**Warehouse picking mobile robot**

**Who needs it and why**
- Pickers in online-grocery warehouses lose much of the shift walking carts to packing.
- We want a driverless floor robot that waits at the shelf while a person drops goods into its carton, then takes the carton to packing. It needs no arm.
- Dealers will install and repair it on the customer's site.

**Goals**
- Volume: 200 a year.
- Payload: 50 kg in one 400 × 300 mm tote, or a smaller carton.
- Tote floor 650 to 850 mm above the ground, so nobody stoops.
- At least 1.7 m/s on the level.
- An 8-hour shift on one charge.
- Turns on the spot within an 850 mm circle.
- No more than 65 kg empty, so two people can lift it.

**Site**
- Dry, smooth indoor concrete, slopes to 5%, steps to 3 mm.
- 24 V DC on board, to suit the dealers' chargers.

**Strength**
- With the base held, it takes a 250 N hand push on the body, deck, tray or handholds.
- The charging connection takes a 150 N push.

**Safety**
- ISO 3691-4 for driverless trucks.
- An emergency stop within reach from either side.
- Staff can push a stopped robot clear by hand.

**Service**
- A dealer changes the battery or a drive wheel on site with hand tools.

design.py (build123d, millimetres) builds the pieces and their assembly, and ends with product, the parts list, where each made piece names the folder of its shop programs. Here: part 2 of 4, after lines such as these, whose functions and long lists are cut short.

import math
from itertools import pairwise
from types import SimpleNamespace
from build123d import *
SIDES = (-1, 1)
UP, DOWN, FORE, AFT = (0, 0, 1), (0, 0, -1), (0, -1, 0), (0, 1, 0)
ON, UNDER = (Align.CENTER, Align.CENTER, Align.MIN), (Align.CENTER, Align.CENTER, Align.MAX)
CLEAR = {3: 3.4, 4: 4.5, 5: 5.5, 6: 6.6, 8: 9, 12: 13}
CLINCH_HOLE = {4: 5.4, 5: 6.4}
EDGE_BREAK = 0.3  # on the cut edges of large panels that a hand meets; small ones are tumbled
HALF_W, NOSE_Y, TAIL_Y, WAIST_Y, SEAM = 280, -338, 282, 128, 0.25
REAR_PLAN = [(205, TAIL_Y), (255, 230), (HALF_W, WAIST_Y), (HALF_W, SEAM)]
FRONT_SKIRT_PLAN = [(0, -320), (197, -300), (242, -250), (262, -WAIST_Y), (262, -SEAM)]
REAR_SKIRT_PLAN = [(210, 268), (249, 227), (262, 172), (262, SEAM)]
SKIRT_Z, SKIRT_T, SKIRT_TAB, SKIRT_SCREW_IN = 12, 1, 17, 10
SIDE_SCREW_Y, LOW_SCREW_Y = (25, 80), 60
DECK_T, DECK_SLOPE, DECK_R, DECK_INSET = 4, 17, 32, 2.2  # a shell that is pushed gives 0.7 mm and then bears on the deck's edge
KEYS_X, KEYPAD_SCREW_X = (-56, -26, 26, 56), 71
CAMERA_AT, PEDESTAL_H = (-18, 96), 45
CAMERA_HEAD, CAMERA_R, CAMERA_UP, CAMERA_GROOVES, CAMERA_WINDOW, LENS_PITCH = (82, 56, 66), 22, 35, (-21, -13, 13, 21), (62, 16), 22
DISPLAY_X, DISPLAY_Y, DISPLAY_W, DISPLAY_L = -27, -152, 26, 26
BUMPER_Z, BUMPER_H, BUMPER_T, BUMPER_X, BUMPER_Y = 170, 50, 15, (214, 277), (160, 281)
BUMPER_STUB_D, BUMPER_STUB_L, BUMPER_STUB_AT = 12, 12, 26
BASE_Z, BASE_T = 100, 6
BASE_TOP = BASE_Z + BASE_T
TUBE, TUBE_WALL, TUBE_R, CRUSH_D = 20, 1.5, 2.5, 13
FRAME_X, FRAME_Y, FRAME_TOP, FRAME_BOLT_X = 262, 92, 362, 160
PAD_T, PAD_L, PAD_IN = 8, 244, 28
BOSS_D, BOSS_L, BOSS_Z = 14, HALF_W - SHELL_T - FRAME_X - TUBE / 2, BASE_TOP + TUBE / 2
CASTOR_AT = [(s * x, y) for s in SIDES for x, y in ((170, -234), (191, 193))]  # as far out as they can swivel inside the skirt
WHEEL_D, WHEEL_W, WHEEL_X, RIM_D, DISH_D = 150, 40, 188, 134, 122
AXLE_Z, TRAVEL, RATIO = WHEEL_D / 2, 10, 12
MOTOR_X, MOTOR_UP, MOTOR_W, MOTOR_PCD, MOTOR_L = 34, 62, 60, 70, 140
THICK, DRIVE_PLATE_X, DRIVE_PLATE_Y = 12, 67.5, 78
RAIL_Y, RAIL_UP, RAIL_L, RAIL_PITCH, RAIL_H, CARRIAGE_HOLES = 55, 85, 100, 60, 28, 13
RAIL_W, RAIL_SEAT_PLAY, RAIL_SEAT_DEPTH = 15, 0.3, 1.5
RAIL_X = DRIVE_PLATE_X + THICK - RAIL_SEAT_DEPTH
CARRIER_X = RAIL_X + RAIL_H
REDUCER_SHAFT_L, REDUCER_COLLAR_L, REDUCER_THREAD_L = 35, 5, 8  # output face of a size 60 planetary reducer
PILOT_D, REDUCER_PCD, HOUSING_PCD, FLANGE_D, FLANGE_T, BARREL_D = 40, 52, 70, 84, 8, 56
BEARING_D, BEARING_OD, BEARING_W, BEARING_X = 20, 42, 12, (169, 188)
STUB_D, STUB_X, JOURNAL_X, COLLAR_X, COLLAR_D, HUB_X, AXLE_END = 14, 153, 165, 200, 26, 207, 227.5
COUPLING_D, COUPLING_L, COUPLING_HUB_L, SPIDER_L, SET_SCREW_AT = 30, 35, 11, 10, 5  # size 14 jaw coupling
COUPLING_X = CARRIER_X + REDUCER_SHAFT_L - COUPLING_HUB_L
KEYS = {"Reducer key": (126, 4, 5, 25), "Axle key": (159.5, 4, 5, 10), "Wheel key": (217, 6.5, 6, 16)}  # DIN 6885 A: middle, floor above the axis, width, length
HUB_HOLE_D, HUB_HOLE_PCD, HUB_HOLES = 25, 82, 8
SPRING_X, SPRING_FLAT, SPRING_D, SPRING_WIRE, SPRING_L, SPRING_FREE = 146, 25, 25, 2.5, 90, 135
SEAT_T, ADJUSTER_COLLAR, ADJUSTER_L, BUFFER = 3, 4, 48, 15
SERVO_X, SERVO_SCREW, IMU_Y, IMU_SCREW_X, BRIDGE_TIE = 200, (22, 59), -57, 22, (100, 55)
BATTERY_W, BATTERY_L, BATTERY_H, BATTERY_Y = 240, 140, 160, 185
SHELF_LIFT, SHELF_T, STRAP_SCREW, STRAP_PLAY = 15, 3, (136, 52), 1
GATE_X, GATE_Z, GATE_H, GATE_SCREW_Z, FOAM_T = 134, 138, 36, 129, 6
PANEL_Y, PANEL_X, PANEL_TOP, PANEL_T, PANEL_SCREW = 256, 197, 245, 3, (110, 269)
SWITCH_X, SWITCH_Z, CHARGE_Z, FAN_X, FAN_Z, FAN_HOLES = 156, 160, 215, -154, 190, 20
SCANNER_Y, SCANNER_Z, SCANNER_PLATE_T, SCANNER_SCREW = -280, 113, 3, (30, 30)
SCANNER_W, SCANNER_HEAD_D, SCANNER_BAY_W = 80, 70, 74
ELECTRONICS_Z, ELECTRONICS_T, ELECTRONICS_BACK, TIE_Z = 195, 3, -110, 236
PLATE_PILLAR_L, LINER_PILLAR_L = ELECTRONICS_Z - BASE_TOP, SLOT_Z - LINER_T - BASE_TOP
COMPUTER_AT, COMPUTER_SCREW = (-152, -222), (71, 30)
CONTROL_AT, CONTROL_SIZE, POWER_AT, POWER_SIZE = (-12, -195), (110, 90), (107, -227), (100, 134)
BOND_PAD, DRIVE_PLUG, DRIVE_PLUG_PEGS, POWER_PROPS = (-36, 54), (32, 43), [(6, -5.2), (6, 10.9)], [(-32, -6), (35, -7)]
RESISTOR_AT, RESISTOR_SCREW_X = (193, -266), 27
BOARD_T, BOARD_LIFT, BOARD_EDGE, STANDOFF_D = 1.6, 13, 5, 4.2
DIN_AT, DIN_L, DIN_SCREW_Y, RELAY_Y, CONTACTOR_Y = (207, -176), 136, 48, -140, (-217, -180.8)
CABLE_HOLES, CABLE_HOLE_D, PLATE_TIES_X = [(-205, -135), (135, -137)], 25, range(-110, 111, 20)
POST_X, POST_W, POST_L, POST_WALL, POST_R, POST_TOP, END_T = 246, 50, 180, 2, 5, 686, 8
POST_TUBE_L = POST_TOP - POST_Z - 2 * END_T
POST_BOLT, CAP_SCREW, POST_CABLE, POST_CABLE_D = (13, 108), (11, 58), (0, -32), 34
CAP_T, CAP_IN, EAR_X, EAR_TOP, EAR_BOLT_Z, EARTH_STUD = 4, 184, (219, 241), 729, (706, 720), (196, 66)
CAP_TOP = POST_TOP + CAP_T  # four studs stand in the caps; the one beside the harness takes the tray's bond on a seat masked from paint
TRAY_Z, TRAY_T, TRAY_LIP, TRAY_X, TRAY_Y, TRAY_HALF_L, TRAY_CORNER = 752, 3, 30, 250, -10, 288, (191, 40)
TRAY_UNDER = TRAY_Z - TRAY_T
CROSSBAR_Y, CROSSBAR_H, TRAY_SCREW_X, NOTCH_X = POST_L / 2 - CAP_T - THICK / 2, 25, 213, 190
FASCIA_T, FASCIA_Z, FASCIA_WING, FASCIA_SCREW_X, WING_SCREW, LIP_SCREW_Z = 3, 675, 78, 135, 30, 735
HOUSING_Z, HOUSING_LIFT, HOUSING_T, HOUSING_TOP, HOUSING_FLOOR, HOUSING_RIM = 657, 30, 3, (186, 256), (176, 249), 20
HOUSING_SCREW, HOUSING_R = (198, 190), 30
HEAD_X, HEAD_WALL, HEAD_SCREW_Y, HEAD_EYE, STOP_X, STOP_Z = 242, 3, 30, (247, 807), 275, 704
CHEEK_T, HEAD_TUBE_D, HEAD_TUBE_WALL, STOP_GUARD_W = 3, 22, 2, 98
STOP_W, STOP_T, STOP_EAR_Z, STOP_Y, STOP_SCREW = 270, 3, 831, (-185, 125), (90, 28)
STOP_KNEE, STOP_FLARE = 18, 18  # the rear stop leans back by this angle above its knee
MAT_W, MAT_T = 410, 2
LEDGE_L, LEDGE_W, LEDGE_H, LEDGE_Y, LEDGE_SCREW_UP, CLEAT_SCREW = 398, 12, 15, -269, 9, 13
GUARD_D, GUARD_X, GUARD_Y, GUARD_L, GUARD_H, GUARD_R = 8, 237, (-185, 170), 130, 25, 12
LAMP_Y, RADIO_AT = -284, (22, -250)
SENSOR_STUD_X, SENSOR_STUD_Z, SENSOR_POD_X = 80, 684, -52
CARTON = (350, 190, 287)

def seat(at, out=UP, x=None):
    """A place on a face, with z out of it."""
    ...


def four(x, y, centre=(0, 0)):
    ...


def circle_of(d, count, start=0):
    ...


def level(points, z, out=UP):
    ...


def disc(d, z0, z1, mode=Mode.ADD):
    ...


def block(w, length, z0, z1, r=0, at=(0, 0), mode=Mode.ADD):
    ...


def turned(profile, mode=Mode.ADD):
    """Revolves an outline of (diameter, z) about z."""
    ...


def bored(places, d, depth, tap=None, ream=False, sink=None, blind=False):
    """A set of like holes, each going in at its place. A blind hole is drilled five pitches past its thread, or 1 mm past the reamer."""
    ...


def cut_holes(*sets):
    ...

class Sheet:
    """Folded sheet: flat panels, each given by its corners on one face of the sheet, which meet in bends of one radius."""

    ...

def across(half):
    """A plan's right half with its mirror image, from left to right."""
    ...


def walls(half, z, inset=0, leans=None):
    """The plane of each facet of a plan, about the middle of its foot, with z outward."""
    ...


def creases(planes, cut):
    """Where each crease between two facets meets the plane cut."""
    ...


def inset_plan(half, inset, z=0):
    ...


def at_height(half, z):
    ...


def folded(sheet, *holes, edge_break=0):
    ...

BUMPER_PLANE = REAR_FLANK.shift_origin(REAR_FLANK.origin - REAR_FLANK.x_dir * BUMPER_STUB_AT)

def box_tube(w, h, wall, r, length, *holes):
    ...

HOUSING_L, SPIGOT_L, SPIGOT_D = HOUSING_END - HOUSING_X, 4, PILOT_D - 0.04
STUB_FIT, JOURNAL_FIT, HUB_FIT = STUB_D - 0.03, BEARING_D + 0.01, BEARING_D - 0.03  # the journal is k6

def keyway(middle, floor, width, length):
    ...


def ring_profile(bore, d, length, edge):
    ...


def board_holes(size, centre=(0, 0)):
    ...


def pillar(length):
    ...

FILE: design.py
def make_plate_pillar():
    return pillar(PLATE_PILLAR_L)


def make_liner_pillar():
    return pillar(LINER_PILLAR_L)


def bare_board(size):
    with BuildPart() as board:
        with BuildSketch():
            Rectangle(*size)
            with Locations(*board_holes(size)):
                Circle(1.6, mode=Mode.SUBTRACT)
        extrude(amount=BOARD_T)
    return board.part


def make_control_board():
    return bare_board(CONTROL_SIZE)


def make_power_board():
    with BuildPart() as board:
        add(bare_board(POWER_SIZE))
        cut_holes(bored(level([BOND_PAD, *[(DRIVE_PLUG[0] + x, DRIVE_PLUG[1] + y) for x, y in DRIVE_PLUG_PEGS]], BOARD_T), 3, BOARD_T),
                  bored(level(POWER_PROPS, BOARD_T), 3.2, BOARD_T))
    return board.part


# ---------------------------------------------------------------- posts and tray

def make_post():
    return box_tube(POST_W, POST_L, POST_WALL, POST_R, POST_TUBE_L)


def make_post_foot():
    with BuildPart() as foot:
        with BuildSketch():
            RectangleRounded(POST_W + 6, PAD_L, POST_R)
            with Locations(*four(*POST_BOLT)):
                Circle(CLEAR[8] / 2, mode=Mode.SUBTRACT)
            RectangleRounded(POST_CABLE_D, 140, 12, mode=Mode.SUBTRACT)
        extrude(amount=END_T)
    return foot.part


def holes_post_top():
    return [bored(level(four(*CAP_SCREW), END_T), 6, END_T, tap=True)]


def make_post_top():
    with BuildPart() as top:
        with BuildSketch():
            RectangleRounded(POST_W, POST_L, POST_R)
            with Locations(POST_CABLE):
                Circle(POST_CABLE_D / 2, mode=Mode.SUBTRACT)
        extrude(amount=END_T)
        cut_holes(*holes_post_top())
    return top.part


EAR_MID, CAP_TAB_X = sum(EAR_X) / 2, STOP_X - HEAD_WALL - POST_X


def sheet_post_cap():
    x0, x1, y = CAP_IN - POST_X, CAP_TAB_X, POST_L / 2
    sheet = Sheet(CAP_T, CAP_T + 1, [(x0, -y, 0), (x1, -y, 0), (x1, y, 0), (x0, y, 0)], UP)
    for s in SIDES:
        ear = sheet.lip(sheet.base, *[(x - POST_X, s * y, 0) for x in EAR_X], (0, 0, EAR_TOP - POST_TOP))
        sheet.holes(ear, [(EAR_MID - POST_X, 0, z - POST_TOP) for z in EAR_BOLT_Z], CLEAR[6])
        sheet.lip(sheet.base, *[(x1, s * HEAD_SCREW_Y + i * 10, 0) for i in SIDES], (0, 0, STOP_Z - POST_TOP + 10))  # holds the foot of the post head
    sheet.holes(sheet.base, four(*CAP_SCREW) + [(EARTH_STUD[0] - POST_X, s * EARTH_STUD[1]) for s in SIDES], CLEAR[6])
    return sheet


def holes_post_cap():
    return [bored([seat((CAP_TAB_X, s * HEAD_SCREW_Y, STOP_Z - POST_TOP), (1, 0, 0)) for s in SIDES], CLINCH_HOLE[4], CAP_T),
            bored(level([POST_CABLE], CAP_T), CABLE_HOLE_D, CAP_T)]


def make_post_cap():
    return folded(sheet_post_cap(), *holes_post_cap())


def holes_crossbar():
    return [bored(level([(s * EAR_MID, z - TRAY_UNDER) for s in SIDES for z in EAR_BOLT_Z], THICK), 6, THICK, tap=True),
            bored([seat((s * TRAY_SCREW_X, 0, THICK / 2), AFT) for s in SIDES], 6, 15, tap=True, blind=True)]


def make_crossbar():
    leg = CAP_TOP + 6 - TRAY_UNDER
    with BuildPart() as bar:
        with BuildSketch() as outline:
            Polygon(*across([(EAR_X[0] - 8, -CROSSBAR_H), (EAR_X[0], leg), (EAR_X[1], leg), (EAR_X[1], 0)]), align=None)
            fillet(outline.vertices(), 3)
            with Locations(*[(s * NOTCH_X, -CROSSBAR_H) for s in SIDES]):
                RectangleRounded(16, 22, 6, mode=Mode.SUBTRACT)  # way for the tray harness
        extrude(amount=THICK)
        cut_holes(*holes_crossbar())
    return bar.part


TRAY_FRONT_PLAN = [(TRAY_CORNER[0], -TRAY_HALF_L), (TRAY_X, TRAY_CORNER[1] - TRAY_HALF_L)]
TRAY_ENDS = [Pos(0, TRAY_Y), Pos(0, TRAY_Y) * Rot(0, 0, 180)]
STOP_SCREWS = [(s * STOP_SCREW[0], y + end * STOP_SCREW[1]) for end, y in zip(SIDES, STOP_Y) for s in SIDES]
GUARDS = [(s * GUARD_X, y) for s in SIDES for y in GUARD_Y]
GUARD_SCREWS = [(x, y + s * GUARD_L / 2) for x, y in GUARDS for s in SIDES]
CLEAT_SCREWS = [(s * (LEDGE_L / 2 + CLEAT_SCREW), LEDGE_Y) for s in SIDES]


def fascia_screws():
    """On the outside of the tray's front lips, about the tray's middle."""
    left, front, right = walls(TRAY_FRONT_PLAN, LIP_SCREW_Z)
    wings = [seat(Vector(s * TRAY_CORNER[0], -TRAY_HALF_L, LIP_SCREW_Z) + w.x_dir * s * WING_SCREW, w.z_dir) for s, w in zip(SIDES, (left, right))]
    return wings + [seat(front.origin + Vector(s * FASCIA_SCREW_X, 0), FORE) for s in SIDES]


def head_screws():
    return [seat((x, y, LIP_SCREW_Z), (math.copysign(1, x), 0, 0)) for x, y in four(TRAY_X, HEAD_SCREW_Y)]


def lip_screws():
    return [end * p for end in TRAY_ENDS for p in fascia_screws()] + head_screws()


def sheet_tray_plate():
    rim = [(end * Pos(p)).position for end in TRAY_ENDS for p in at_height(TRAY_FRONT_PLAN, TRAY_Z)]
    sheet = Sheet(TRAY_T, TRAY_T + 1, rim, DOWN)
    for a, b in pairwise(rim + rim[:1]):
        sheet.lip(sheet.base, a, b, (0, 0, -TRAY_LIP), short=6)
    sheet.holes(sheet.base, four(TRAY_SCREW_X, CROSSBAR_Y), CLEAR[6])
    sheet.holes(sheet.base, four(*HOUSING_SCREW), CLEAR[4])
    sheet.holes(sheet.base, [RADIO_AT], 12.3)
    return sheet


def holes_tray_plate():
    return [bored(lip_screws(), CLINCH_HOLE[4], TRAY_T), bored(level(STOP_SCREWS, TRAY_Z), CLINCH_HOLE[5], TRAY_T), bored(level(GUARD_SCREWS, TRAY_Z), CLEAR[4], TRAY_T),
            bored(level([(0, LAMP_Y)], TRAY_Z), 8.2, TRAY_T), bored(level(CLEAT_SCREWS, TRAY_Z), CLINCH_HOLE[4], TRAY_T)]


def make_tray_plate():
    return folded(sheet_tray_plate(), *holes_tray_plate(), edge_break=EDGE_BREAK)


def sheet_fascia():
    planes = walls(TRAY_FRONT_PLAN, FASCIA_Z, -FASCIA_T)
    low, high = creases(planes, Plane.XY.offset(FASCIA_Z)), TRAY_Z - FASCIA_Z
    sheet = Sheet(FASCIA_T, FASCIA_T, [*low, *[p + Vector(0, 0, high) for p in low[::-1]]], AFT)
    wing = [(0, 0), (0, high), (FASCIA_WING - 20, high - 4), (FASCIA_WING, high - 20), (FASCIA_WING, high - 38)]
    screws = [p.position for p in fascia_screws()]
    for s, corner, plane, screw in zip(SIDES, low, planes[::2], screws):
        sheet.holes(sheet.flange(sheet.base, [corner + plane.x_dir * s * u + Vector(0, 0, z) for u, z in wing]), [screw], 5)
    sheet.holes(sheet.base, screws[2:], CLEAR[4])
    return sheet


def holes_fascia():
    return [bored([seat((s * SENSOR_STUD_X, -TRAY_HALF_L - FASCIA_T, SENSOR_STUD_Z), FORE) for s in SIDES], 4, FASCIA_T)]


def make_fascia():
    return folded(sheet_fascia(), *holes_fascia(), edge_break=EDGE_BREAK)


def make_rear_fascia():
    return folded(sheet_fascia(), edge_break=EDGE_BREAK)


HOUSING_H = TRAY_UNDER - HOUSING_LIFT - HOUSING_Z


def housing_form(wall, margin):
    """The tray housing lies dome up. With its wall this is its outside; with none it is the forming tool."""
    (x0, y0), (x1, y1), thin = HOUSING_TOP, HOUSING_FLOOR, HOUSING_T - wall
    with BuildPart() as form:
        for x, y, z in ((x0, y0, wall), (x1, y1, HOUSING_H - thin)):
            with BuildSketch(Plane.XY.offset(z)):
                RectangleRounded(2 * (x - 0.85 * thin), 2 * (y - 0.85 * thin), HOUSING_R - thin)
        loft()
        fillet(form.edges().group_by(Axis.Z)[-1], 12 - thin)
        block(2 * (x0 + margin), 2 * (y0 + margin), wall - HOUSING_T - 4 * thin, wall, HOUSING_R)
        foot = form.faces().filter_by(Plane.XY).sort_by(Axis.Z)[1].inner_wires()[0].edges()
        fillet(foot, 3 + thin)
    return form.part


def holes_tray_housing():
    return [bored(level(four(*HOUSING_SCREW), HOUSING_T), 5, HOUSING_T)]


def make_tray_housing():
    with BuildPart() as housing:
        add(housing_form(HOUSING_T, HOUSING_RIM))
        add(housing_form(0, 2 * HOUSING_RIM), mode=Mode.SUBTRACT)
        cut_holes(*holes_tray_housing())
    return housing.part


# The post head is a hollow upright with a push bar, and a flared guard over the stop button. Its lines are (x, z) at the +x side.
HEAD_STEP = TRAY_Z - TRAY_LIP - 1
HEAD_INNER = [(TRAY_X, HEAD_STEP), (TRAY_X, 757), (236.3, 798.3)]
HEAD_OUTER = [(266, CAP_TOP), (257.7, 799.3)]
STOP_GUARD = [(STOP_X, CAP_TOP), (STOP_X, 722), (297, 776), (259.8, 785)]
HEAD_L = POST_L - 2 * CHEEK_T


def strip(line, width, into):
    """A sheet of one width, folded along a line."""
    def panel(a, b):
        return [(x, s * width / 2, z) for (x, z), s in ((a, -1), (a, 1), (b, 1), (b, -1))]
    first, *rest = pairwise(line)
    sheet = Sheet(HEAD_WALL, HEAD_WALL, panel(*first), into)
    for a, b in rest:
        sheet.flange(sheet.panels[-1], panel(a, b))
    return sheet


def make_head_cheek():
    with BuildPart() as cheek:
        with BuildSketch():
            Polygon((HEAD_X, CAP_TOP), *HEAD_OUTER, *[(HEAD_EYE[0] - s * (HEAD_TUBE_D / 2 - 0.1), HEAD_EYE[1]) for s in SIDES], *HEAD_INNER[::-1], (HEAD_X, HEAD_STEP), align=None)
            with Locations(HEAD_EYE):
                Circle(HEAD_TUBE_D / 2)
                Circle(2.5, mode=Mode.SUBTRACT)  # vents the welded tube
        extrude(amount=CHEEK_T)
    return cheek.part


def make_head_tube():
    with BuildPart() as tube:
        Cylinder(HEAD_TUBE_D / 2, HEAD_L)
        Cylinder(HEAD_TUBE_D / 2 - HEAD_TUBE_WALL, HEAD_L, mode=Mode.SUBTRACT)
    return tube.part


def sheet_head_inner_wall():
    sheet = strip(HEAD_INNER, HEAD_L, (1, 0, 0))
    sheet.holes(sheet.base, [(0, s * HEAD_SCREW_Y, LIP_SCREW_Z) for s in SIDES], 5)
    return sheet


def make_head_inner_wall():
    return folded(sheet_head_inner_wall())


def driver_holes(sheet, panel, line):
    """The way in for the two screws that hold the head to the tray"""
    (x0, z0), (x1, z1) = line
    sheet.holes(panel, [(x0 + (x1 - x0) * (LIP_SCREW_Z - z0) / (z1 - z0) - 1, s * HEAD_SCREW_Y, LIP_SCREW_Z) for s in SIDES], 10)


def sheet_head_outer_wall():
    sheet = strip([(HEAD_OUTER[0][0], CAP_TOP + SEAM), HEAD_OUTER[1]], HEAD_L, (-1, 0, 0))
    sheet.windows(sheet.base, [(HEAD_OUTER[0][0], 0, CAP_TOP)], 58, STOP_GUARD_W - 12, 6, x=sheet.base.corners[2] - sheet.base.corners[1])  # open behind the guard
    driver_holes(sheet, sheet.base, HEAD_OUTER)
    return sheet


def make_head_outer_wall():
    return folded(sheet_head_outer_wall())


def sheet_stop_guard():
    sheet = strip(STOP_GUARD, STOP_GUARD_W, (-1, 0, 0))
    sheet.holes(sheet.base, [(0, 0, STOP_Z)], 16.3)
    sheet.holes(sheet.base, [(0, s * HEAD_SCREW_Y, STOP_Z) for s in SIDES], 5)
    driver_holes(sheet, sheet.panels[1], STOP_GUARD[1:3])
    return sheet


def make_stop_guard():
    return folded(sheet_stop_guard())


def make_guard_cheek():
    (x0, z0), (x1, z1), top = *HEAD_OUTER, STOP_GUARD[-1][1]
    with BuildPart() as cheek:
        with BuildSketch():
            Polygon(HEAD_OUTER[0], *STOP_GUARD[:-1], (x0 + (x1 - x0) * (top - z0) / (z1 - z0), top), align=None)
        extrude(amount=HEAD_WALL)
    return cheek.part


STOP_H = STOP_EAR_Z - TRAY_Z


def cut_ears(sheet, panel, plane):
    x = STOP_W / 2
    with BuildSketch(plane) as waste:  # what is cut away above the two ears
        with BuildSketch(mode=Mode.PRIVATE) as ears:
            Polygon(*across([(52, 26), (x - 3, STOP_H + 19), (x, 30), (x, -1)])[::-1], align=None)
            fillet(ears.vertices().group_by(Axis.Y)[-1], 18)
            fillet(ears.vertices().filter_by_position(Axis.X, -60, 60), 50)
        with Locations((0, 20)):
            Rectangle(STOP_W + 10, STOP_H, align=(Align.CENTER, Align.MIN))
        add(ears.sketch, mode=Mode.SUBTRACT)
    sheet.cut(panel, *waste.sketch.faces())


def stop_angle(height):
    x = STOP_W / 2
    sheet = Sheet(STOP_T, STOP_T, [(-x, 0, 0), (x, 0, 0), (x, 0, height), (-x, 0, height)], FORE)
    foot = sheet.lip(sheet.base, (-x, 0, 0), (x, 0, 0), (0, -50, 0))
    sheet.windows(foot, [(s * STOP_SCREW[0], -STOP_SCREW[1]) for s in SIDES], CLEAR[5], 9, 2.5)  # set to the tote
    return sheet


def sheet_carton_stop():
    sheet = stop_angle(STOP_H + 5)
    cut_ears(sheet, sheet.base, Plane.XZ)
    return sheet


def make_carton_stop():
    return folded(sheet_carton_stop())


def sheet_rear_carton_stop():
    """Its ears lean back 20 mm and lead a tote into its seat"""
    x, sheet = STOP_W / 2, stop_angle(STOP_KNEE)
    leaning = Plane(Pos(0, 0, STOP_KNEE) * Rot(90 + STOP_FLARE, 0, 0) * Pos(0, -STOP_KNEE))
    corners = [leaning.from_local_coords(p) for p in ((-x, STOP_KNEE), (x, STOP_KNEE), (x, STOP_H + 5), (-x, STOP_H + 5))]
    cut_ears(sheet, sheet.flange(sheet.base, corners), leaning)
    return sheet


def make_rear_carton_stop():
    return folded(sheet_rear_carton_stop())


def make_tray_mat():
    with BuildPart() as mat:  # seat for a 400 x 300 tote
        block(MAT_W, STOP_Y[1] - STOP_Y[0] - 2, 0, MAT_T, 10)
    return mat.part


def holes_ledge():
    return [bored([seat((s * LEDGE_L / 2, 0, LEDGE_SCREW_UP - LEDGE_H / 2), (s, 0, 0)) for s in SIDES], 4, 12, tap=True, blind=True)]


def make_ledge():
    with BuildPart() as ledge:
        with BuildSketch(Plane.YZ):
            RectangleRounded(LEDGE_W, LEDGE_H, 1)
        extrude(amount=LEDGE_L / 2, both=True)
        cut_holes(*holes_ledge())
    return ledge.part


def sheet_ledge_cleat():
    w = LEDGE_W / 2
    sheet = Sheet(2, 2, [(0, -w, 0), (0, w, 0), (CLEAT_SCREW + 7, w, 0), (CLEAT_SCREW + 7, -w, 0)], UP)
    sheet.lip(sheet.base, (0, -w, 0), (0, w, 0), (0, 0, LEDGE_H))
    return sheet


def holes_ledge_cleat():
    return [bored([seat((CLEAT_SCREW, 0, 0), DOWN), seat((0, 0, LEDGE_SCREW_UP), (-1, 0, 0))], CLEAR[4], 2)]


def make_ledge_cleat():
    return folded(sheet_ledge_cleat(), *holes_ledge_cleat())


def holes_guard_rail():
    return [bored(level([(0, s * GUARD_L / 2) for s in SIDES], 0, DOWN), 4, 7, tap=True, blind=True)]


def make_guard_rail():
    y = GUARD_L / 2
    with BuildPart() as rail:
        with BuildLine(Plane.YZ):
            FilletPolyline((-y, 0), (-y, GUARD_H), (y, GUARD_H), (y, 0), radius=GUARD_R)
        with BuildSketch():
            with Locations((0, -y)):
                Circle(GUARD_D / 2)
        sweep()
        cut_holes(*holes_guard_rail())
    return rail.part


# ---------------------------------------------------------------- standard parts

CAP_HEAD = {3: (5.5, 2.5), 4: (7, 3), 5: (8.5, 4), 6: (10, 5), 8: (13, 6)}  # ISO 4762: head, key
BUTTON_HEAD = {3: (5.7, 2), 4: (7.6, 2.5), 5: (9.5, 3), 6: (10.5, 4)}  # ISO 7380: head, key
CLINCH_BODY = {4: (7.9, 2), 5: (8.7, 2)}
LOCK_NUT = {4: (7, 3.2, 5), 6: (10, 5.2, 7), 8: (13, 6.8, 9.2)}  # ISO 10511: flats, hexagon, height


def hexagon(flats, z0, z1, mode=Mode.ADD):
    add(Solid.extrude(Face(Wire.make_polygon([(x, y, z0) for x, y in circle_of(flats / math.cos(math.pi / 6), 6)])), (0, 0, z1 - z0)), mode=mode)


def make_screw(name):
    standard, size = name.split(" M")
    d, length = map(int, size.split("x"))
    head, key = (CAP_HEAD if standard == "ISO4762" else BUTTON_HEAD)[d]
    crown = [(head, 0.9 * d), (head - 0.2 * d, d)] if standard == "ISO4762" else [(head, 0.08 * d), (0.9 * head, 0.22 * d), (0.7 * head, 0.4 * d), (0.48 * head, 0.55 * d)]
    top = crown[-1][1]
    with BuildPart() as screw:
        turned([(0, -length), (0.8 * d, -length), (d, 0.1 * d - length), (d, 0), (head, 0), *crown, (0, top)])
        hexagon(key, 0.45 * top, top, Mode.SUBTRACT)
    return screw.part


def make_nut(d, flats, height):
    with BuildPart() as nut:
        hexagon(flats, 0, height)
        disc(d, 0, height, Mode.SUBTRACT)
    return nut.part


def make_ring(bore, d, length):
    with BuildPart() as ring:
        disc(d, 0, length)
        disc(bore, 0, length, Mode.SUBTRACT)
    return ring.part


def make_clinch_nut(d):
    (body, height), shank = CLINCH_BODY[d], CLINCH_HOLE[d]
    with BuildPart() as nut:
        turned([(d, -0.9), (shank, -0.9), (shank, 0), (body, 0), (body, height), (d, height)])
    return nut.part


def make_clinch_stud(length):
    with BuildPart() as stud:
        disc(4, 0, length)
    return stud.part


def make_dowel():
    with BuildPart() as dowel:
        disc(5, 0, 16)
        chamfer(dowel.edges().filter_by(GeomType.CIRCLE), 0.5)
    return dowel.part


def make_lock_nut(d):
    flats, steel, height = LOCK_NUT[d]
    with BuildPart() as nut:
        hexagon(flats, 0, steel)
        turned([(0, steel), (0.94 * flats, steel), (0.8 * flats, height), (0, height)])
        disc(d, 0, height, Mode.SUBTRACT)
    return nut.part


def make_set_screw():
    with BuildPart() as screw:  # ISO 4026 M4 x 6
        turned([(0, -6), (3.1, -6), (4, -5.5), (4, 0), (0, 0)])
        hexagon(2, -2.3, 0, Mode.SUBTRACT)
    return screw.part


def make_key(name):
    width, length = KEYS[name][2:]
    with BuildPart() as key:  # DIN 6885 A
        with BuildSketch(Plane.YZ):
            SlotOverall(length, width, rotation=90)
        extrude(amount=width)
    return key.part


EXTERNAL_CIRCLIP_T = 1.2  # ring thickness
EXTERNAL_CIRCLIP_LUG = 4  # height of the lugs, across the ring
EXTERNAL_CIRCLIP_B = 2.6  # ring's width opposite the gap
EXTERNAL_CIRCLIP_HOLE = 2  # plier holes
EXTERNAL_CIRCLIP_WIDE = 4  # width of a lug, along the ring
EXTERNAL_CIRCLIP_GROOVE = 19  # groove diameter
EXTERNAL_CIRCLIP_GAP = 3.6  # gap between the lugs, fitted


def make_external_circlip_ring():
    inner = EXTERNAL_CIRCLIP_GROOVE / 2  # it sits on the groove's floor
    across = EXTERNAL_CIRCLIP_GAP / 2 + EXTERNAL_CIRCLIP_WIDE / 2  # from the middle to a plier hole
    with BuildPart() as ring:
        with BuildSketch() as flat:
            with Locations((0, 0.2 * EXTERNAL_CIRCLIP_B)):
                Circle(inner + 0.8 * EXTERNAL_CIRCLIP_B)  # off centre: the ring thins towards its lugs
            with Locations((-across, -0.6 * inner), (across, -0.6 * inner)):
                Rectangle(EXTERNAL_CIRCLIP_WIDE, inner + EXTERNAL_CIRCLIP_LUG, align=(Align.CENTER, Align.MAX))
            Circle(inner + EXTERNAL_CIRCLIP_LUG, mode=Mode.INTERSECT)
            Circle(inner, mode=Mode.SUBTRACT)
            Rectangle(EXTERNAL_CIRCLIP_GAP, inner + 2 * EXTERNAL_CIRCLIP_LUG, align=(Align.CENTER, Align.MAX), mode=Mode.SUBTRACT)
            fillet(flat.vertices(), 0.15 * EXTERNAL_CIRCLIP_B)
            down = math.sqrt((inner + EXTERNAL_CIRCLIP_LUG - EXTERNAL_CIRCLIP_HOLE) ** 2 - across**2)
            with Locations((-across, -down), (across, -down)):
                Circle(EXTERNAL_CIRCLIP_HOLE / 2, mode=Mode.SUBTRACT)  # for the pliers
        extrude(amount=EXTERNAL_CIRCLIP_T)
    return ring.part


INTERNAL_CIRCLIP_T = 1.75  # ring thickness
INTERNAL_CIRCLIP_LUG = 5.9  # height of the lugs, across the ring
INTERNAL_CIRCLIP_B = 4.1  # ring's width opposite the gap
INTERNAL_CIRCLIP_HOLE = 2.5  # plier holes
INTERNAL_CIRCLIP_GROOVE = 44.5  # groove diameter
INTERNAL_CIRCLIP_GAP = 7.1  # gap between the lugs, fitted


def make_internal_circlip_ring():
    outer = INTERNAL_CIRCLIP_GROOVE / 2  # it presses on the groove's floor
    reach, across = outer - INTERNAL_CIRCLIP_LUG + INTERNAL_CIRCLIP_HOLE, INTERNAL_CIRCLIP_GAP / 2 + INTERNAL_CIRCLIP_HOLE  # a plier hole from the middle of the ring, and of the gap
    turn = math.asin(across / reach)
    with BuildPart() as ring:
        with BuildSketch() as flat:
            Circle(outer + INTERNAL_CIRCLIP_B)
            with Locations((0, -0.2 * INTERNAL_CIRCLIP_B)):
                Circle(outer - 0.8 * INTERNAL_CIRCLIP_B, mode=Mode.SUBTRACT)  # off centre: the ring thins towards its lugs
            with Locations(Location((0, 0, 0), (0, 0, math.degrees(turn)))):
                with Locations((-INTERNAL_CIRCLIP_GAP / 4, -outer)):
                    Rectangle(2 * INTERNAL_CIRCLIP_HOLE + INTERNAL_CIRCLIP_GAP / 2, 2 * INTERNAL_CIRCLIP_LUG)
            mirror(about=Plane.YZ)
            Circle(outer, mode=Mode.INTERSECT)
            Rectangle(INTERNAL_CIRCLIP_GAP, 2 * outer, align=(Align.CENTER, Align.MAX), mode=Mode.SUBTRACT)
            fillet(flat.vertices(), 0.2 * INTERNAL_CIRCLIP_B)
            with Locations(*[(side * across, -reach * math.cos(turn)) for side in (-1, 1)]):
                Circle(INTERNAL_CIRCLIP_HOLE / 2, mode=Mode.SUBTRACT)  # for the pliers
        extrude(amount=INTERNAL_CIRCLIP_T)
    return ring.part


def make_buffer():
    with BuildPart() as buffer:
        turned([(0, -10), (4, -10), (4, 0), (BUFFER, 0), (BUFFER, BUFFER - 2), (BUFFER - 4, BUFFER), (0, BUFFER)])
    return buffer.part


def make_grommet(t=ELECTRONICS_T):
    d = CABLE_HOLE_D
    with BuildPart() as grommet:
        turned([(d - 6, -2), (d, -2), (d + 2, 0), (d, 0), (d, t), (d + 6, t), (d + 6, t + 2), (d - 6, t + 2)])
    return grommet.part


MOUNT_H = 5


def make_tie_mount():
    with BuildPart() as mount:  # the bundle runs along its x
        block(19, 19, 0, 1.5, 2)
        block(9, 7, 0, MOUNT_H, 1)
        block(4.5, 7, 1.5, 3.5, mode=Mode.SUBTRACT)
    return mount.part

def make_skirt_edge():
    with BuildPart() as trim:
        for outer, inner, z0, z1, mode in ((-1.5, SKIRT_T + 1.5, -2, 8, Mode.ADD), (0, SKIRT_T, 0, 8, Mode.SUBTRACT)):
            with BuildSketch(Plane.XY.offset(z0)):
                for inset, how in ((outer, Mode.ADD), (inner, Mode.SUBTRACT)):
                    Polygon(*inset_plan(FRONT_SKIRT_PLAN, inset), *inset_plan(REAR_SKIRT_PLAN, inset)[::-1], align=None, mode=how)
            extrude(amount=z1 - z0, mode=mode)
    return trim.part



CASTOR_D = 80  # wheel diameter
CASTOR_W = 25  # tread width
CASTOR_H = 100  # total height, floor to plate top
CASTOR_PL = 60  # plate length
CASTOR_PW = 60  # plate width
CASTOR_PT = 2  # plate thickness
CASTOR_HX = 48  # bolt holes apart, along the plate's length
CASTOR_HY = 48  # bolt holes apart, along its width
CASTOR_HOLE = 6.3  # bolt hole
CASTOR_OFF = 20  # axle behind the swivel axis
CASTOR_HUB = 29  # hub length, between the fork's legs
CASTOR_AXLE = 6  # axle bolt
CASTOR_T = 2  # fork sheet thickness
CASTOR_RACE = 44  # diameter of the swivel bearing
CASTOR_RH = 9  # height of the swivel bearing


def make_castor_plate():
    with BuildPart() as plate:
        with Locations((0, 0, -CASTOR_PT / 2)):
            Box(CASTOR_PL, CASTOR_PW, CASTOR_PT)
        fillet(plate.edges().filter_by(Axis.Z), 2.5 * CASTOR_PT)
        with GridLocations(CASTOR_HX, CASTOR_HY, 2, 2):
            Hole(CASTOR_HOLE / 2)
        with Locations((0, 0, -CASTOR_PT)):  # upper ball race
            Cone(0.36 * CASTOR_RACE, 0.46 * CASTOR_RACE, 0.45 * CASTOR_RH, rotation=(180, 0, 0), align=(Align.CENTER, Align.CENTER, Align.MIN))
        floor = CASTOR_PT + CASTOR_RH + CASTOR_T
        with Locations((0, 0, -floor / 2 - 0.2)):  # king pin, riveted under the fork
            Cylinder(CASTOR_AXLE / 2 + 1, floor + 0.4 - CASTOR_PT)
        with Locations((0, 0, -floor - 0.2)):
            Cone(0.8 * CASTOR_AXLE + 1, 0.6 * CASTOR_AXLE, 0.3 * CASTOR_AXLE, rotation=(180, 0, 0), align=(Align.CENTER, Align.CENTER, Align.MIN))
        Cylinder(0.8 * CASTOR_AXLE, CASTOR_PT, mode=Mode.SUBTRACT)  # the pin's head lies sunk in the plate
    return plate.part


def make_castor_fork():
    top, axle = -CASTOR_PT - CASTOR_RH, CASTOR_D / 2 - CASTOR_H
    with BuildPart() as fork:
        with BuildSketch(Plane.YZ):  # bent sheet: a crown and two legs
            with Locations((0, top - CASTOR_H)):
                RectangleRounded(CASTOR_HUB + 2 * CASTOR_T, 2 * CASTOR_H, 2.5 * CASTOR_T)
                RectangleRounded(CASTOR_HUB, 2 * CASTOR_H - 2 * CASTOR_T, 1.5 * CASTOR_T, mode=Mode.SUBTRACT)
        extrude(amount=2 * CASTOR_D, both=True)
        with BuildSketch(Plane.XZ):  # outline from the side
            with Locations((-CASTOR_OFF, axle)):
                Circle(1.3 * CASTOR_AXLE)
            with Locations((0, top - CASTOR_RH / 2)):
                Rectangle(CASTOR_RACE, CASTOR_RH)
            make_hull()
        extrude(amount=CASTOR_D, both=True, mode=Mode.INTERSECT)
        with Locations((0, 0, top)):  # lower ball race
            Cone(CASTOR_RACE / 2, 0.46 * CASTOR_RACE, 0.5 * CASTOR_RH, align=(Align.CENTER, Align.CENTER, Align.MIN))
        with Locations((0, 0, top)):
            Cylinder(CASTOR_AXLE / 2 + 1.1, 3 * CASTOR_RH, mode=Mode.SUBTRACT)
        with Locations(Location((-CASTOR_OFF, 0, axle), (90, 0, 0))):
            Cylinder(CASTOR_AXLE / 2, CASTOR_HUB + 2 * CASTOR_T + 1.6 * CASTOR_AXLE)
        for side in (-1, 1):  # bolt head and nut
            with BuildSketch(Plane((-CASTOR_OFF, side * (CASTOR_HUB / 2 + CASTOR_T), axle), (1, 0, 0), (0, side, 0))):
                RegularPolygon(0.8 * CASTOR_AXLE, 6, major_radius=False)
            extrude(amount=0.65 * CASTOR_AXLE)
    return fork.part


def make_castor_wheel():
    with BuildPart() as wheel:
        with Locations(Location((-CASTOR_OFF, 0, CASTOR_D / 2 - CASTOR_H), (90, 0, 0))):
            Cylinder(CASTOR_D / 2, CASTOR_W)
        fillet(wheel.edges().filter_by(GeomType.CIRCLE), 0.16 * CASTOR_W)
        for side in (-1, 1):
            with Locations(Location((-CASTOR_OFF, side * CASTOR_W / 2, CASTOR_D / 2 - CASTOR_H), (90, 0, 0))):
                Cylinder(0.38 * CASTOR_D, 0.06 * CASTOR_W, mode=Mode.SUBTRACT)  # the rim lies in from the tread
                Cylinder(0.33 * CASTOR_D, 0.6 * CASTOR_W, mode=Mode.SUBTRACT)
        with Locations(Location((-CASTOR_OFF, 0, CASTOR_D / 2 - CASTOR_H), (90, 0, 0))):
            Cylinder(0.9 * CASTOR_AXLE + 2, CASTOR_HUB - 0.4)
            Cylinder(CASTOR_AXLE / 2 + 0.1, 2 * CASTOR_HUB, mode=Mode.SUBTRACT)
    return wheel.part


STUB_KEYWAY, HUB_KEYWAY = (5.04, 9.3), (6.04, 12.8)  # DIN 6885: width, top above the axis
DISH = HUB_X - WHEEL_X


def hub_keyway(width, top, z0, z1):
    block(top, width, z0, z1, at=(top / 2, 0), mode=Mode.SUBTRACT)


def make_wheel_hub():
    with BuildPart() as hub:
        turned([(DISH_D + 2, 0), (DISH_D, 1), (DISH_D, DISH - 2), (DISH_D - 4, DISH), (BEARING_D + 1.6, DISH), (BEARING_D, DISH + 0.8), (BEARING_D, WHEEL_W), (RIM_D, WHEEL_W), (RIM_D, 0)])
        cut_holes(bored(level(circle_of(HUB_HOLE_PCD, HUB_HOLES), WHEEL_W), HUB_HOLE_D, WHEEL_W))
        hub_keyway(*HUB_KEYWAY, 0, WHEEL_W)
    return hub.part


def make_tyre():
    with BuildPart() as tyre:
        disc(WHEEL_D, 0, WHEEL_W)
        fillet(tyre.edges().filter_by(GeomType.CIRCLE), 4)
        disc(RIM_D, 0, WHEEL_W, Mode.SUBTRACT)
    return tyre.part


JAW_ANGLE, JAW_ROOT_D = 44, 16


def jaws(count, z0, z1, d, mode=Mode.ADD):
    section = Face(Wire.make_polygon([(JAW_ROOT_D / 2, 0, z0), (d / 2, 0, z0), (d / 2, 0, z1), (JAW_ROOT_D / 2, 0, z1)]))
    with PolarLocations(0, count, 45 - JAW_ANGLE / 2):
        add(Solid.revolve(section, JAW_ANGLE, Axis.Z), mode=mode)


def make_coupling_hub():
    with BuildPart() as hub:
        turned(ring_profile(STUB_D, COUPLING_D, COUPLING_HUB_L, 0.3))
        jaws(2, COUPLING_HUB_L, (COUPLING_L + SPIDER_L) / 2, COUPLING_D - 1)
        hub_keyway(*STUB_KEYWAY, 0, COUPLING_HUB_L)
        cut_holes(bored([seat((COUPLING_D / 2, 0, SET_SCREW_AT), (1, 0, 0))], 4, 7))
    return hub.part


def make_coupling_spider():
    with BuildPart() as spider:  # it bears 0.2 mm of offset between reducer and axle; its crowned flanks lead the jaws in
        turned(ring_profile(8.5, COUPLING_D, SPIDER_L, 1))
        jaws(4, 0, SPIDER_L, COUPLING_D + 1, Mode.SUBTRACT)
    return spider.part


def rail_section(length, play):
    flank, waist = RAIL_W / 2, RAIL_W / 2 - 2
    half = [(flank, -1), (flank, 7), (waist, 8.7), (waist, 10.2), (flank, 12), (flank, 15 + play)]
    points = [(-length / 2, s * (y + play), max(z, 0)) for s in SIDES for y, z in half[::s]]
    return Solid.extrude(Face(Wire.make_polygon(points)), (length, 0, 0))


def make_guide_rail():
    with BuildPart() as rail:  # size 15 profile rail, tapped from below
        add(rail_section(RAIL_L, 0))
        cut_holes(bored(level([(s * RAIL_PITCH / 2, 0) for s in SIDES], 0, DOWN), 5, 10))
    return rail.part


def make_carriage():
    with BuildPart() as carriage:
        block(39.4, 34, 4.3, RAIL_H)
        block(61.4, 33, 4.3, RAIL_H - 1)  # end caps and wipers
        add(rail_section(RAIL_L, 0.1), mode=Mode.SUBTRACT)
        cut_holes(bored(level(four(CARRIAGE_HOLES, CARRIAGE_HOLES), RAIL_H), 4, 6))
    return carriage.part


def make_reducer_case():
    upright = seat((0, 0, MOTOR_X), (1, 0, 0))
    with BuildPart() as case:
        block(MOTOR_UP + MOTOR_W / 2, MOTOR_W, MOTOR_X - MOTOR_W / 2, MOTOR_X + MOTOR_W / 2, at=((MOTOR_UP - MOTOR_W / 2) / 2, 0))
        chamfer(case.edges().group_by(Axis.X)[0], 4)
        disc(MOTOR_W - 0.5, MOTOR_X, CARRIER_X)
        disc(SPIGOT_D, CARRIER_X, CARRIER_X + 3)
        turned([(0, 12), (48, 12), (48, 94), (17.1, 94), (17.1, CARRIER_X + 3), (0, CARRIER_X + 3)], Mode.SUBTRACT)
        face = upright * Pos(0, 0, MOTOR_UP)
        cut_holes(bored([face], 50, 3.5), bored([face], 26.1, 35), bored([face], 12.1, 45),
                  bored([face * Pos(p) for p in circle_of(MOTOR_PCD, 4, 45)], 5, 12), bored(level(circle_of(REDUCER_PCD, 4), CARRIER_X), 5, REDUCER_THREAD_L))
    return case.part


def make_reducer_input():
    with BuildPart() as pinion:  # keyed hub and bevel pinion, from the axle's line upward
        turned([(0, 14), (12, 14), (17, 20), (17, 22.3), (12, 22.3), (12, 27.1), (26, 27.1), (26, MOTOR_UP - 4), (STUB_D, MOTOR_UP - 4), (STUB_D, 31), (0, 31)])
        hub_keyway(*STUB_KEYWAY, 31, MOTOR_UP)
    return pinion.part


def make_reducer_output():
    collar, end = CARRIER_X + REDUCER_COLLAR_L, CARRIER_X + REDUCER_SHAFT_L
    with BuildPart() as shaft:  # bevel wheel, planet carrier and output shaft
        turned([(0, 40.5), (28, 40.5), (40, 43), (40, 48), (12, 48), (12, 70), (46, 70), (46, 93.9), (17, 93.9), (17, collar), (STUB_FIT, collar),
                (STUB_FIT, end - 0.5), (STUB_D - 1, end), (0, end)])
        keyway(*KEYS["Reducer key"])
    return shaft.part


BRAKE_AT, ENCODER_AT = 85, 117


def make_motor_case():
    with BuildPart() as case:  # 60 mm servo flange: 50 pilot, four holes on a 70 circle
        block(MOTOR_W, MOTOR_W, 8, BRAKE_AT)
        chamfer(case.edges().filter_by(Axis.Z), 17.5)
        block(MOTOR_W, MOTOR_W, 0, 8, 3)
        disc(49.97, -3, 0)
        turned([(0, -3), (14.1, -3), (14.1, 12), (54, 12), (54, 80), (10.1, 80), (10.1, BRAKE_AT), (0, BRAKE_AT)], Mode.SUBTRACT)
        cut_holes(bored(level(circle_of(MOTOR_PCD, 4, 45), 8), CLEAR[5], 8))
    return case.part


def make_motor_stator():
    with BuildPart() as stator:
        turned([(36, 14), (50, 14), (54, 20), (54, 72), (50, 78), (36, 78), (33, 72), (33, 20)])
    return stator.part


def make_motor_brake():
    with BuildPart() as brake:
        turned([(48, BRAKE_AT), (58, BRAKE_AT), (58, ENCODER_AT), (11, ENCODER_AT), (11, BRAKE_AT + 5), (48, BRAKE_AT + 5)])
    return brake.part


def make_motor_encoder():
    with BuildPart() as encoder:
        turned([(50, ENCODER_AT), (56, ENCODER_AT), (56, MOTOR_L - 2), (52, MOTOR_L), (0, MOTOR_L), (0, MOTOR_L - 6), (50, MOTOR_L - 6)])
    return encoder.part


def make_motor_rotor():
    with BuildPart() as rotor:  # shaft, magnets, brake disc and code disc
        for d, z0, z1 in ((STUB_FIT, -30, 20), (20, 12.1, 79.9), (32, 20, 72), (10, 72, ENCODER_AT + 12), (44, BRAKE_AT + 0.3, BRAKE_AT + 4.7), (36, ENCODER_AT + 8, ENCODER_AT + 9)):
            disc(d, z0, z1)
        block(5, 5, -27, -7, at=(6.5, 0))  # its key
    return rotor.part


PLUGS = {"XT60": (15.5, 8.2, 8), "MR60": (19, 8, 8), "Mega-Fit 2x2": (12.7, 13, 11), "pluggable 3.81 2": (8.4, 11, 6), "Micro-Fit 2x3": (9.9, 6.9, 6), "Micro-Fit 2x4": (12.9, 6.9, 6),
         "JST XH 3": (9.8, 5.7, 5), "JST XH 4": (12.3, 5.7, 5), "JST PH 2": (5.8, 4.5, 4.5), "JST PH 4": (9.8, 4.5, 4.5), "JST GH 2": (3.8, 4.2, 3), "JST GH 4": (6.2, 4.2, 3),
         "M12 4": (15, 15, 9), "M12 8": (15, 15, 9), "RJ45": (13.5, 13, 13), "USB-A": (16, 8, 12), "USB-C": (12, 6.5, 6.5), "SMA": (8, 8, 4)}  # across, across, deep
SERVO_H, IMU_H, ROW = 28, 16, (1, 0, 0)
LAMP_DEPTH, RADIO_DEPTH, CONTACTS_DEPTH, SENSOR_DEPTH, SENSOR_TOP = 16, 14, 28, 16, 8
SOCKETS = {
    "Servo drive": {"supply": ("XT60", (-16, -42, SERVO_H), UP), "control": ("Micro-Fit 2x4", (16, -42, SERVO_H), UP),
                    "motor": ("Mega-Fit 2x2", (0, -16, SERVO_H), UP), "encoder": ("Micro-Fit 2x3", (0, 0, SERVO_H), UP)},
    "Battery": {"out": ("XT60", (100, -BATTERY_L / 2, 145), FORE), "charge": ("MR60", (105, 10, BATTERY_H), UP), "can": ("JST XH 3", (-100, -BATTERY_L / 2, 125), FORE)},
    "Scanner": {"system": ("M12 8", (16, SCANNER_W / 2, 20), AFT), "lan": ("M12 4", (-16, SCANNER_W / 2, 20), AFT)},
    "Corner bumper": {"port": ("JST PH 2", (0, 0, -BUMPER_STUB_L), DOWN)},
    "Status lamp": {"port": ("JST GH 2", (0, 0, -LAMP_DEPTH), DOWN)},
    "Follow radio": {"port": ("JST GH 4", (0, 0, -RADIO_DEPTH), DOWN)},
    "Follow sensor": {"port": ("JST PH 4", (SENSOR_POD_X, 10, SENSOR_TOP), UP)},
    "Stop button contacts": {"port": ("JST XH 4", (0, 0, -CONTACTS_DEPTH), DOWN)},
    "Computer": {"lan": ("RJ45", (-43, 50, 34), AFT), "aerial": ("SMA", (-18, 50, 34), AFT), "camera": ("USB-C", (6, 50, 34), AFT),  # this plug passes the camera's M16 nut
                 "control": ("USB-A", (30, 50, 34), AFT), "supply": ("pluggable 3.81 2", (52, 50, 16), AFT)},
    "Inertial sensor": {"port": ("JST XH 4", (0, 0, IMU_H), UP)}}


def cut_sockets(unit):
    for kind, at, out in SOCKETS[unit].values():
        w, h, deep = PLUGS[kind]
        with Locations(seat(at, out, ROW)):
            Box(w + 0.4, h + 0.4, deep + 0.2, align=UNDER, mode=Mode.SUBTRACT)
            Box(w / 2, 1.5, deep + 0.2, align=UNDER)  # its contacts


def make_servo_drive():
    with BuildPart() as drive:
        block(66, 128, 0, 3, 3)
        block(64, 104, 3, SERVO_H, 3)
        cut_holes(bored(level(four(*SERVO_SCREW), 3), CLEAR[4], 3))
        cut_sockets("Servo drive")
    return drive.part


def make_battery():
    with BuildPart() as battery:
        block(BATTERY_W, BATTERY_L, 0, BATTERY_H)
        fillet(battery.edges(), 4)
        cut_sockets("Battery")
        block(120, 36, 95, 110, 8, (0, BATTERY_L / 2))  # handle
        block(100, 30, 75, 130, 3, (0, BATTERY_L / 2 - 5), Mode.SUBTRACT)
    return battery.part


def make_computer():
    with BuildPart() as computer:
        block(152, 76, 0, 2, 3)
        block(130, 100, 0, 52, 3)
        with Locations((0, 0, 52)), GridLocations(9, 0, 13, 1):  # cooling fins
            Box(5, 100, 7, align=UNDER, mode=Mode.SUBTRACT)
        cut_holes(bored(level(four(*COMPUTER_SCREW), 2), CLEAR[4], 2))
        cut_sockets("Computer")
    return computer.part


def make_inertial_sensor():
    with BuildPart() as sensor:
        block(52, 24, 0, 2, 3)
        block(34, 24, 2, IMU_H, 3)
        cut_holes(bored(level([(s * IMU_SCREW_X, 0) for s in SIDES], 2), CLEAR[3], 2))
        cut_sockets("Inertial sensor")
    return sensor.part


def make_scanner():
    d = SCANNER_HEAD_D
    with BuildPart() as scanner:  # its beam sweeps 67 above its foot
        block(SCANNER_W, SCANNER_W, 0, 48, 8)
        turned([(0, 48), (d, 48), (d, 54), (d - 12, 54), (d - 4, 86), (d, 86), (d, 92), (d - 6, 95), (0, 95)])
        cut_holes(bored(level(four(*SCANNER_SCREW), 0, DOWN), 4, 7))
        cut_sockets("Scanner")
    return scanner.part


DIN_H, RELAY_H, CONTACTOR_H = 7.5, 95, 58


def make_mounting_rail():
    with BuildPart() as rail:  # EN 60715, 35 x 7.5
        block(27, DIN_L, 0, DIN_H)
        block(35, DIN_L, DIN_H - 1, DIN_H)
        block(25, DIN_L, 1, DIN_H, mode=Mode.SUBTRACT)
        cut_holes(bored(level([(0, s * DIN_SCREW_Y) for s in SIDES], 1), CLEAR[4], 1))
    return rail.part


# Spring terminals in the top of each rail device: name, then x and y
STOP_TERMINALS = ["T1", "I1", "T2", "I2", "T3", "I3", "T4", "I4", "T5", "I5", "I6", "I7", "41", "42", "I13", "I14", "I15", "I16", "Q1", "Q2", "Q3P", "Q3M"]
SUPPLY_TERMINALS = ["A1", "B1", "A2", "I8", "I9", "Q6", "Q7", "Q8", "Q9", "Q10"]
COIL_TERMINALS = {1: ["Q4", "N1", "T6", "I10"], 2: ["Q5", "N2", "T7", "I11"]}


def terminal_block(names, columns, x, y):
    return {name: (x + 5 * (k % columns), y + 6 * (k // columns)) for k, name in enumerate(names)}


RELAY_PINS = {**terminal_block(STOP_TERMINALS, 4, -38, -15), **terminal_block(SUPPLY_TERMINALS, 3, -5, -15),
              **terminal_block(COIL_TERMINALS[1], 2, 33, -15), **terminal_block(COIL_TERMINALS[2], 2, 18, -15)}
CONTACTOR_PINS = {"1": (-27, -5), "3": (-27, 5), "2": (-5, 0), "4": (5, 0), "2T": (5, -12), "4T": (11, -12), "A1": (20, -3), "A2": (26, -3), "21": (20, 3), "22": (26, 3)}  # 2T and 4T tap 2 and 4


def rail_device(length, width, height, pins):
    with BuildPart() as device:
        block(length, width, -4, height, 2)
        block(35, width, -4, 0, mode=Mode.SUBTRACT)
        if pins:
            cut_holes(bored(level(pins.values(), height), 3.5, 8))
    return device.part


def make_safety_relay():
    return rail_device(90, 45, RELAY_H, RELAY_PINS)


def make_contactor():
    return rail_device(66, 36, CONTACTOR_H, CONTACTOR_PINS)


def make_end_stop():
    return rail_device(45, 6, 28, {})


RESISTOR_H = 16


def make_braking_resistor():
    with BuildPart() as resistor:
        block(2 * RESISTOR_SCREW_X + 10, 30, 0, 2, 3)
        block(40, 30, 2, RESISTOR_H, 2)
        cut_holes(bored(level([(s * RESISTOR_SCREW_X, 0) for s in SIDES], 2), CLEAR[4], 2))
    return resistor.part


def make_corner_bumper():
    """About its socket, which passes through the shell; it wraps both facets of a rear corner."""
    (x0, x1), (y0, y1) = BUMPER_X, BUMPER_Y
    with BuildPart() as bumper:
        with BuildSketch(BUMPER_PLANE.location.inverse() * Pos(0, 0, BUMPER_Z)):
            Polygon((x0, y0), (x1, y0), (x1, y1), (x0, y1), align=None)
            for proud, how in ((BUMPER_T, Mode.INTERSECT), (0, Mode.SUBTRACT)):
                Polygon(*inset_plan(REAR_PLAN, -proud)[::-1], align=None, mode=how)
        extrude(amount=BUMPER_H / 2, both=True)
        fillet(bumper.edges().filter_by(Axis.Y), 2)
        turned([(0, -BUMPER_STUB_L), (BUMPER_STUB_D - 2, -BUMPER_STUB_L), (BUMPER_STUB_D, 1 - BUMPER_STUB_L), (BUMPER_STUB_D, 1), (0, 1)])
        cut_sockets("Corner bumper")
    return bumper.part


FAN_T, FAN_GUARD_T = 15, 1.6


def make_fan_guard():
    with BuildPart() as guard:
        with BuildSketch():
            for r in (22, 15, 8):
                Circle(r + 1)
                Circle(r - 1, mode=Mode.SUBTRACT)
            for s in SIDES:
                Rectangle(56, 2, rotation=45 * s)
            with Locations(*four(FAN_HOLES, FAN_HOLES)):
                Circle(4.5)
                Circle(CLEAR[4] / 2, mode=Mode.SUBTRACT)
        extrude(amount=FAN_GUARD_T)
    return guard.part


def make_fan():
    with BuildPart() as fan:
        block(50, 50, 0, FAN_T, 4)
        disc(47, 0, FAN_T, Mode.SUBTRACT)
        disc(24, 1, FAN_T)
        with Locations((0, 0, FAN_T - 1)), PolarLocations(18, 4):
            Box(13, 3, 2)
        with Locations((0, 0, 7)), PolarLocations(16.5, 7):
            Box(11, 11, 1, rotation=(45, 0, 0))
        cut_holes(bored(level(four(FAN_HOLES, FAN_HOLES), FAN_T), 4.3, FAN_T))
    return fan.part


# Units that a nut holds in one panel hole: thread, depth behind the panel's face, panel, outline before the panel
PANEL_UNITS = {
    "Main switch": (22, 40, PANEL_T, [(48, 0), (48, 5), (36, 7), (36, 11)]),
    "Charging socket": (22, 22, PANEL_T, [(30, 0), (30, 3), (24, 3), (24, 12), (19, 12), (19, 2)]),
    "Reset button": (22, 20, DECK_T, [(38, 0), (38, 9), (34, 12)]),
    "Key switch": (16, 22, DECK_T, [(24, 0), (24, 6), (18, 8), (18, 16), (16, 17)]),
    "Buzzer": (16, 18, DECK_T, [(28, 0), (28, 16), (24, 19), (6, 19), (6, 16)]),
    "Aerial": (12, 14, DECK_T, [(20, 0), (20, 5), (10, 7), (10, 28), (8, 30), (7, 89), (4, 91)]),
    "Status lamp": (8, LAMP_DEPTH, TRAY_T, [(12, 0), (12, 50), (9, 52)]),
    "Follow radio": (12, RADIO_DEPTH, TRAY_T, [(21, 0), (21, 96), (17, 99)]),
    "Camera": (16, PEDESTAL_H + 10, PEDESTAL_H + DECK_T, [(28, 0), (28, 4)])}
PANEL_NUT_H = 4


def camera_head():
    """A ribbed case. Two lenses and a projector look ahead between the posts, through a recessed window."""
    def case(inset):
        w, length, h = (size - 2 * inset for size in CAMERA_HEAD)
        box = Solid.make_box(w, length, h, Plane((-w / 2, -length / 2, CAMERA_UP - h / 2)))
        return box.fillet(CAMERA_R - inset, box.edges())
    add(case(0))
    for z in CAMERA_GROOVES:
        block(100, 100, CAMERA_UP + z - 1, CAMERA_UP + z + 1, mode=Mode.SUBTRACT)
    add(case(1.2))
    window = seat((0, 5 - CAMERA_HEAD[1] / 2, CAMERA_UP), FORE)
    with BuildSketch(window) as recess:
        SlotOverall(*CAMERA_WINDOW)
    extrude(recess.sketch, amount=6, mode=Mode.SUBTRACT)
    cut_holes(bored([window * Pos(k * LENS_PITCH, 0) for k in (-1, 0, 1)], 9, 1))


def make_panel_unit(name):
    d, depth, _, outline = PANEL_UNITS[name]
    with BuildPart() as unit:
        turned([(0, -depth), (d, -depth), (d, 0), *outline, (0, outline[-1][1])])
        if name in SOCKETS:
            cut_sockets(name)
        if name == "Main switch":
            block(10, 40, 7, 22, 3)
            block(3.4, 2.8, -PANEL_T, 0, at=(-d / 2, 0))
        if name == "Key switch":
            block(9, 2, 3, 17, mode=Mode.SUBTRACT)
        if name == "Camera":
            camera_head()
    return unit.part


def make_panel_nut(name):
    d = PANEL_UNITS[name][0]
    return make_nut(d, d + 4, PANEL_NUT_H)


KEYPAD_H, DISPLAY_H = 12, 16


def make_keypad():
    with BuildPart() as keypad:
        block(2 * KEYPAD_SCREW_X + 10, 26, -KEYPAD_H, 0, 3)
        with Locations(*[(x, 0) for x in KEYS_X]):
            Cylinder(7.8, DECK_T + 6, align=ON)
        fillet(keypad.edges().group_by(Axis.Z)[-1], 2)
        cut_holes(bored(level([(s * KEYPAD_SCREW_X, 0) for s in SIDES], 0), 3, 8))
    return keypad.part


def make_display():
    with BuildPart() as display:
        block(DISPLAY_W, DISPLAY_L, -DISPLAY_H, 0, 1)
        block(DISPLAY_W + 5, DISPLAY_L + 5, 0, 2, 2)
    return display.part


def make_stop_body():
    with BuildPart() as body:
        turned([(0, -9.5), (16, -9.5), (16, 0), (22, 0), (22, 7), (20, 8), (13.4, 8), (13.4, 3), (0, 3)])
    return body.part


def make_stop_head():
    with BuildPart() as head:
        disc(30, 13, 27)
        fillet(head.edges().group_by(Axis.Z)[-1], 7)
        disc(13.2, 7, 13)
    return head.part


def make_stop_contacts():
    with BuildPart() as contacts:
        block(18, 18, -CONTACTS_DEPTH, -9.5, 2)
        cut_sockets("Stop button contacts")
    return contacts.part


def make_follow_sensor():
    """About the middle between its studs on the fascia's back: a thin receiver bar with a pod, hung from two ears."""
    with BuildPart() as sensor:
        block(250, 10, -21, -16, 3, (0, 7))
        block(36, SENSOR_DEPTH, -30, SENSOR_TOP, 5, (SENSOR_POD_X, SENSOR_DEPTH / 2))
        for s in SIDES:
            block(12, 3, -18, 6, at=(s * SENSOR_STUD_X, 1.5))
        cut_holes(bored([seat((s * SENSOR_STUD_X, 0, 0), FORE) for s in SIDES], CLEAR[4], 3), bored([seat((SENSOR_POD_X, 0, -20), FORE)], 12, 2))
        cut_sockets("Follow sensor")
    return sensor.part


def make_carton():
    w, length, h = CARTON
    with BuildPart() as carton:
        block(w, length, 0, h, 2)
        block(w - 8, length - 8, 4, h, mode=Mode.SUBTRACT)
    return carton.part


# ---------------------------------------------------------------- where each copy stands; the first of a pair is at -x

DRIVES = [seat((0, 0, AXLE_Z), (s, 0, 0)) for s in SIDES]
HALVES = [Rot(0, 0, 180), Rot(0, 0, 0)]
CASTORS = [Pos(x, y, BASE_Z) * Rot(0, 0, -90) for x, y in CASTOR_AT]
MOTORS = [Pos(s * MOTOR_X, 0, AXLE_Z + MOTOR_UP) for s in SIDES]
SPRINGS, SPRING_Z = [(s * SPRING_X, 0) for s in SIDES], AXLE_Z + SPRING_FLAT + SEAT_T
STOPS = [seat((s * STOP_X, 0, STOP_Z), (s, 0, 0)) for s in SIDES]
FLIP = Rot(180, 0, 0)


def on_drives(x, points=((0, 0),), out=UP):
    return [drive * place for drive in DRIVES for place in level(points, x, out)]


def on_posts(z, points=((0, 0),)):
    return [half * Pos(POST_X + x, y, z) for half in HALVES for x, y in points]


def headed(points, z):
    return [Pos(x, y, z) * Rot(0, 0, heading) for x, y, heading in points]


def lifted(places, by):
    return [place * Pos(0, 0, by) for place in places]


def behind(places, by):
    return [place * Pos(0, 0, -by) * FLIP for place in places]


def cheeks(between, t):
    return [half * seat((0, y, 0), FORE) for half in HALVES for y in (-between / 2, between / 2 + t)]


def on_panel(points):
    return [seat((x, PANEL_Y + PANEL_T, z), AFT) for x, z in points]


COUPLING_HUBS = [drive * end for drive in DRIVES for end in (Pos(0, 0, COUPLING_X), Pos(0, 0, COUPLING_X + COUPLING_L) * FLIP)]
RAILS = on_drives(RAIL_X, [(RAIL_UP, s * RAIL_Y) for s in SIDES])
BEARINGS = [drive * Pos(0, 0, x) for drive in DRIVES for x in BEARING_X]
FRAME_LEVELS = (BASE_TOP + TUBE / 2, FRAME_TOP - TUBE / 2)
STRAP_SCREWS = four(*STRAP_SCREW, (0, BATTERY_Y))
FAN_SCREWS = on_panel(four(FAN_HOLES, FAN_HOLES, (FAN_X, FAN_Z)))
GATE, GATE_SCREWS = [seat((0, PANEL_Y + 2 * PANEL_T, GATE_Z), FORE)], on_panel([(s * GATE_X, GATE_SCREW_Z) for s in SIDES])
SENSOR_STUDS = [TRAY_ENDS[0] * p for p in holes_fascia()[0].places]
LOW_SCREWS = [seat((x, y, BOSS_Z), (x, 0, 0)) for x, y in four(HALF_W, LOW_SCREW_Y)]
HEAD_FEET = [cap * hole for cap in on_posts(POST_TOP) for hole in holes_post_cap()[0].places]
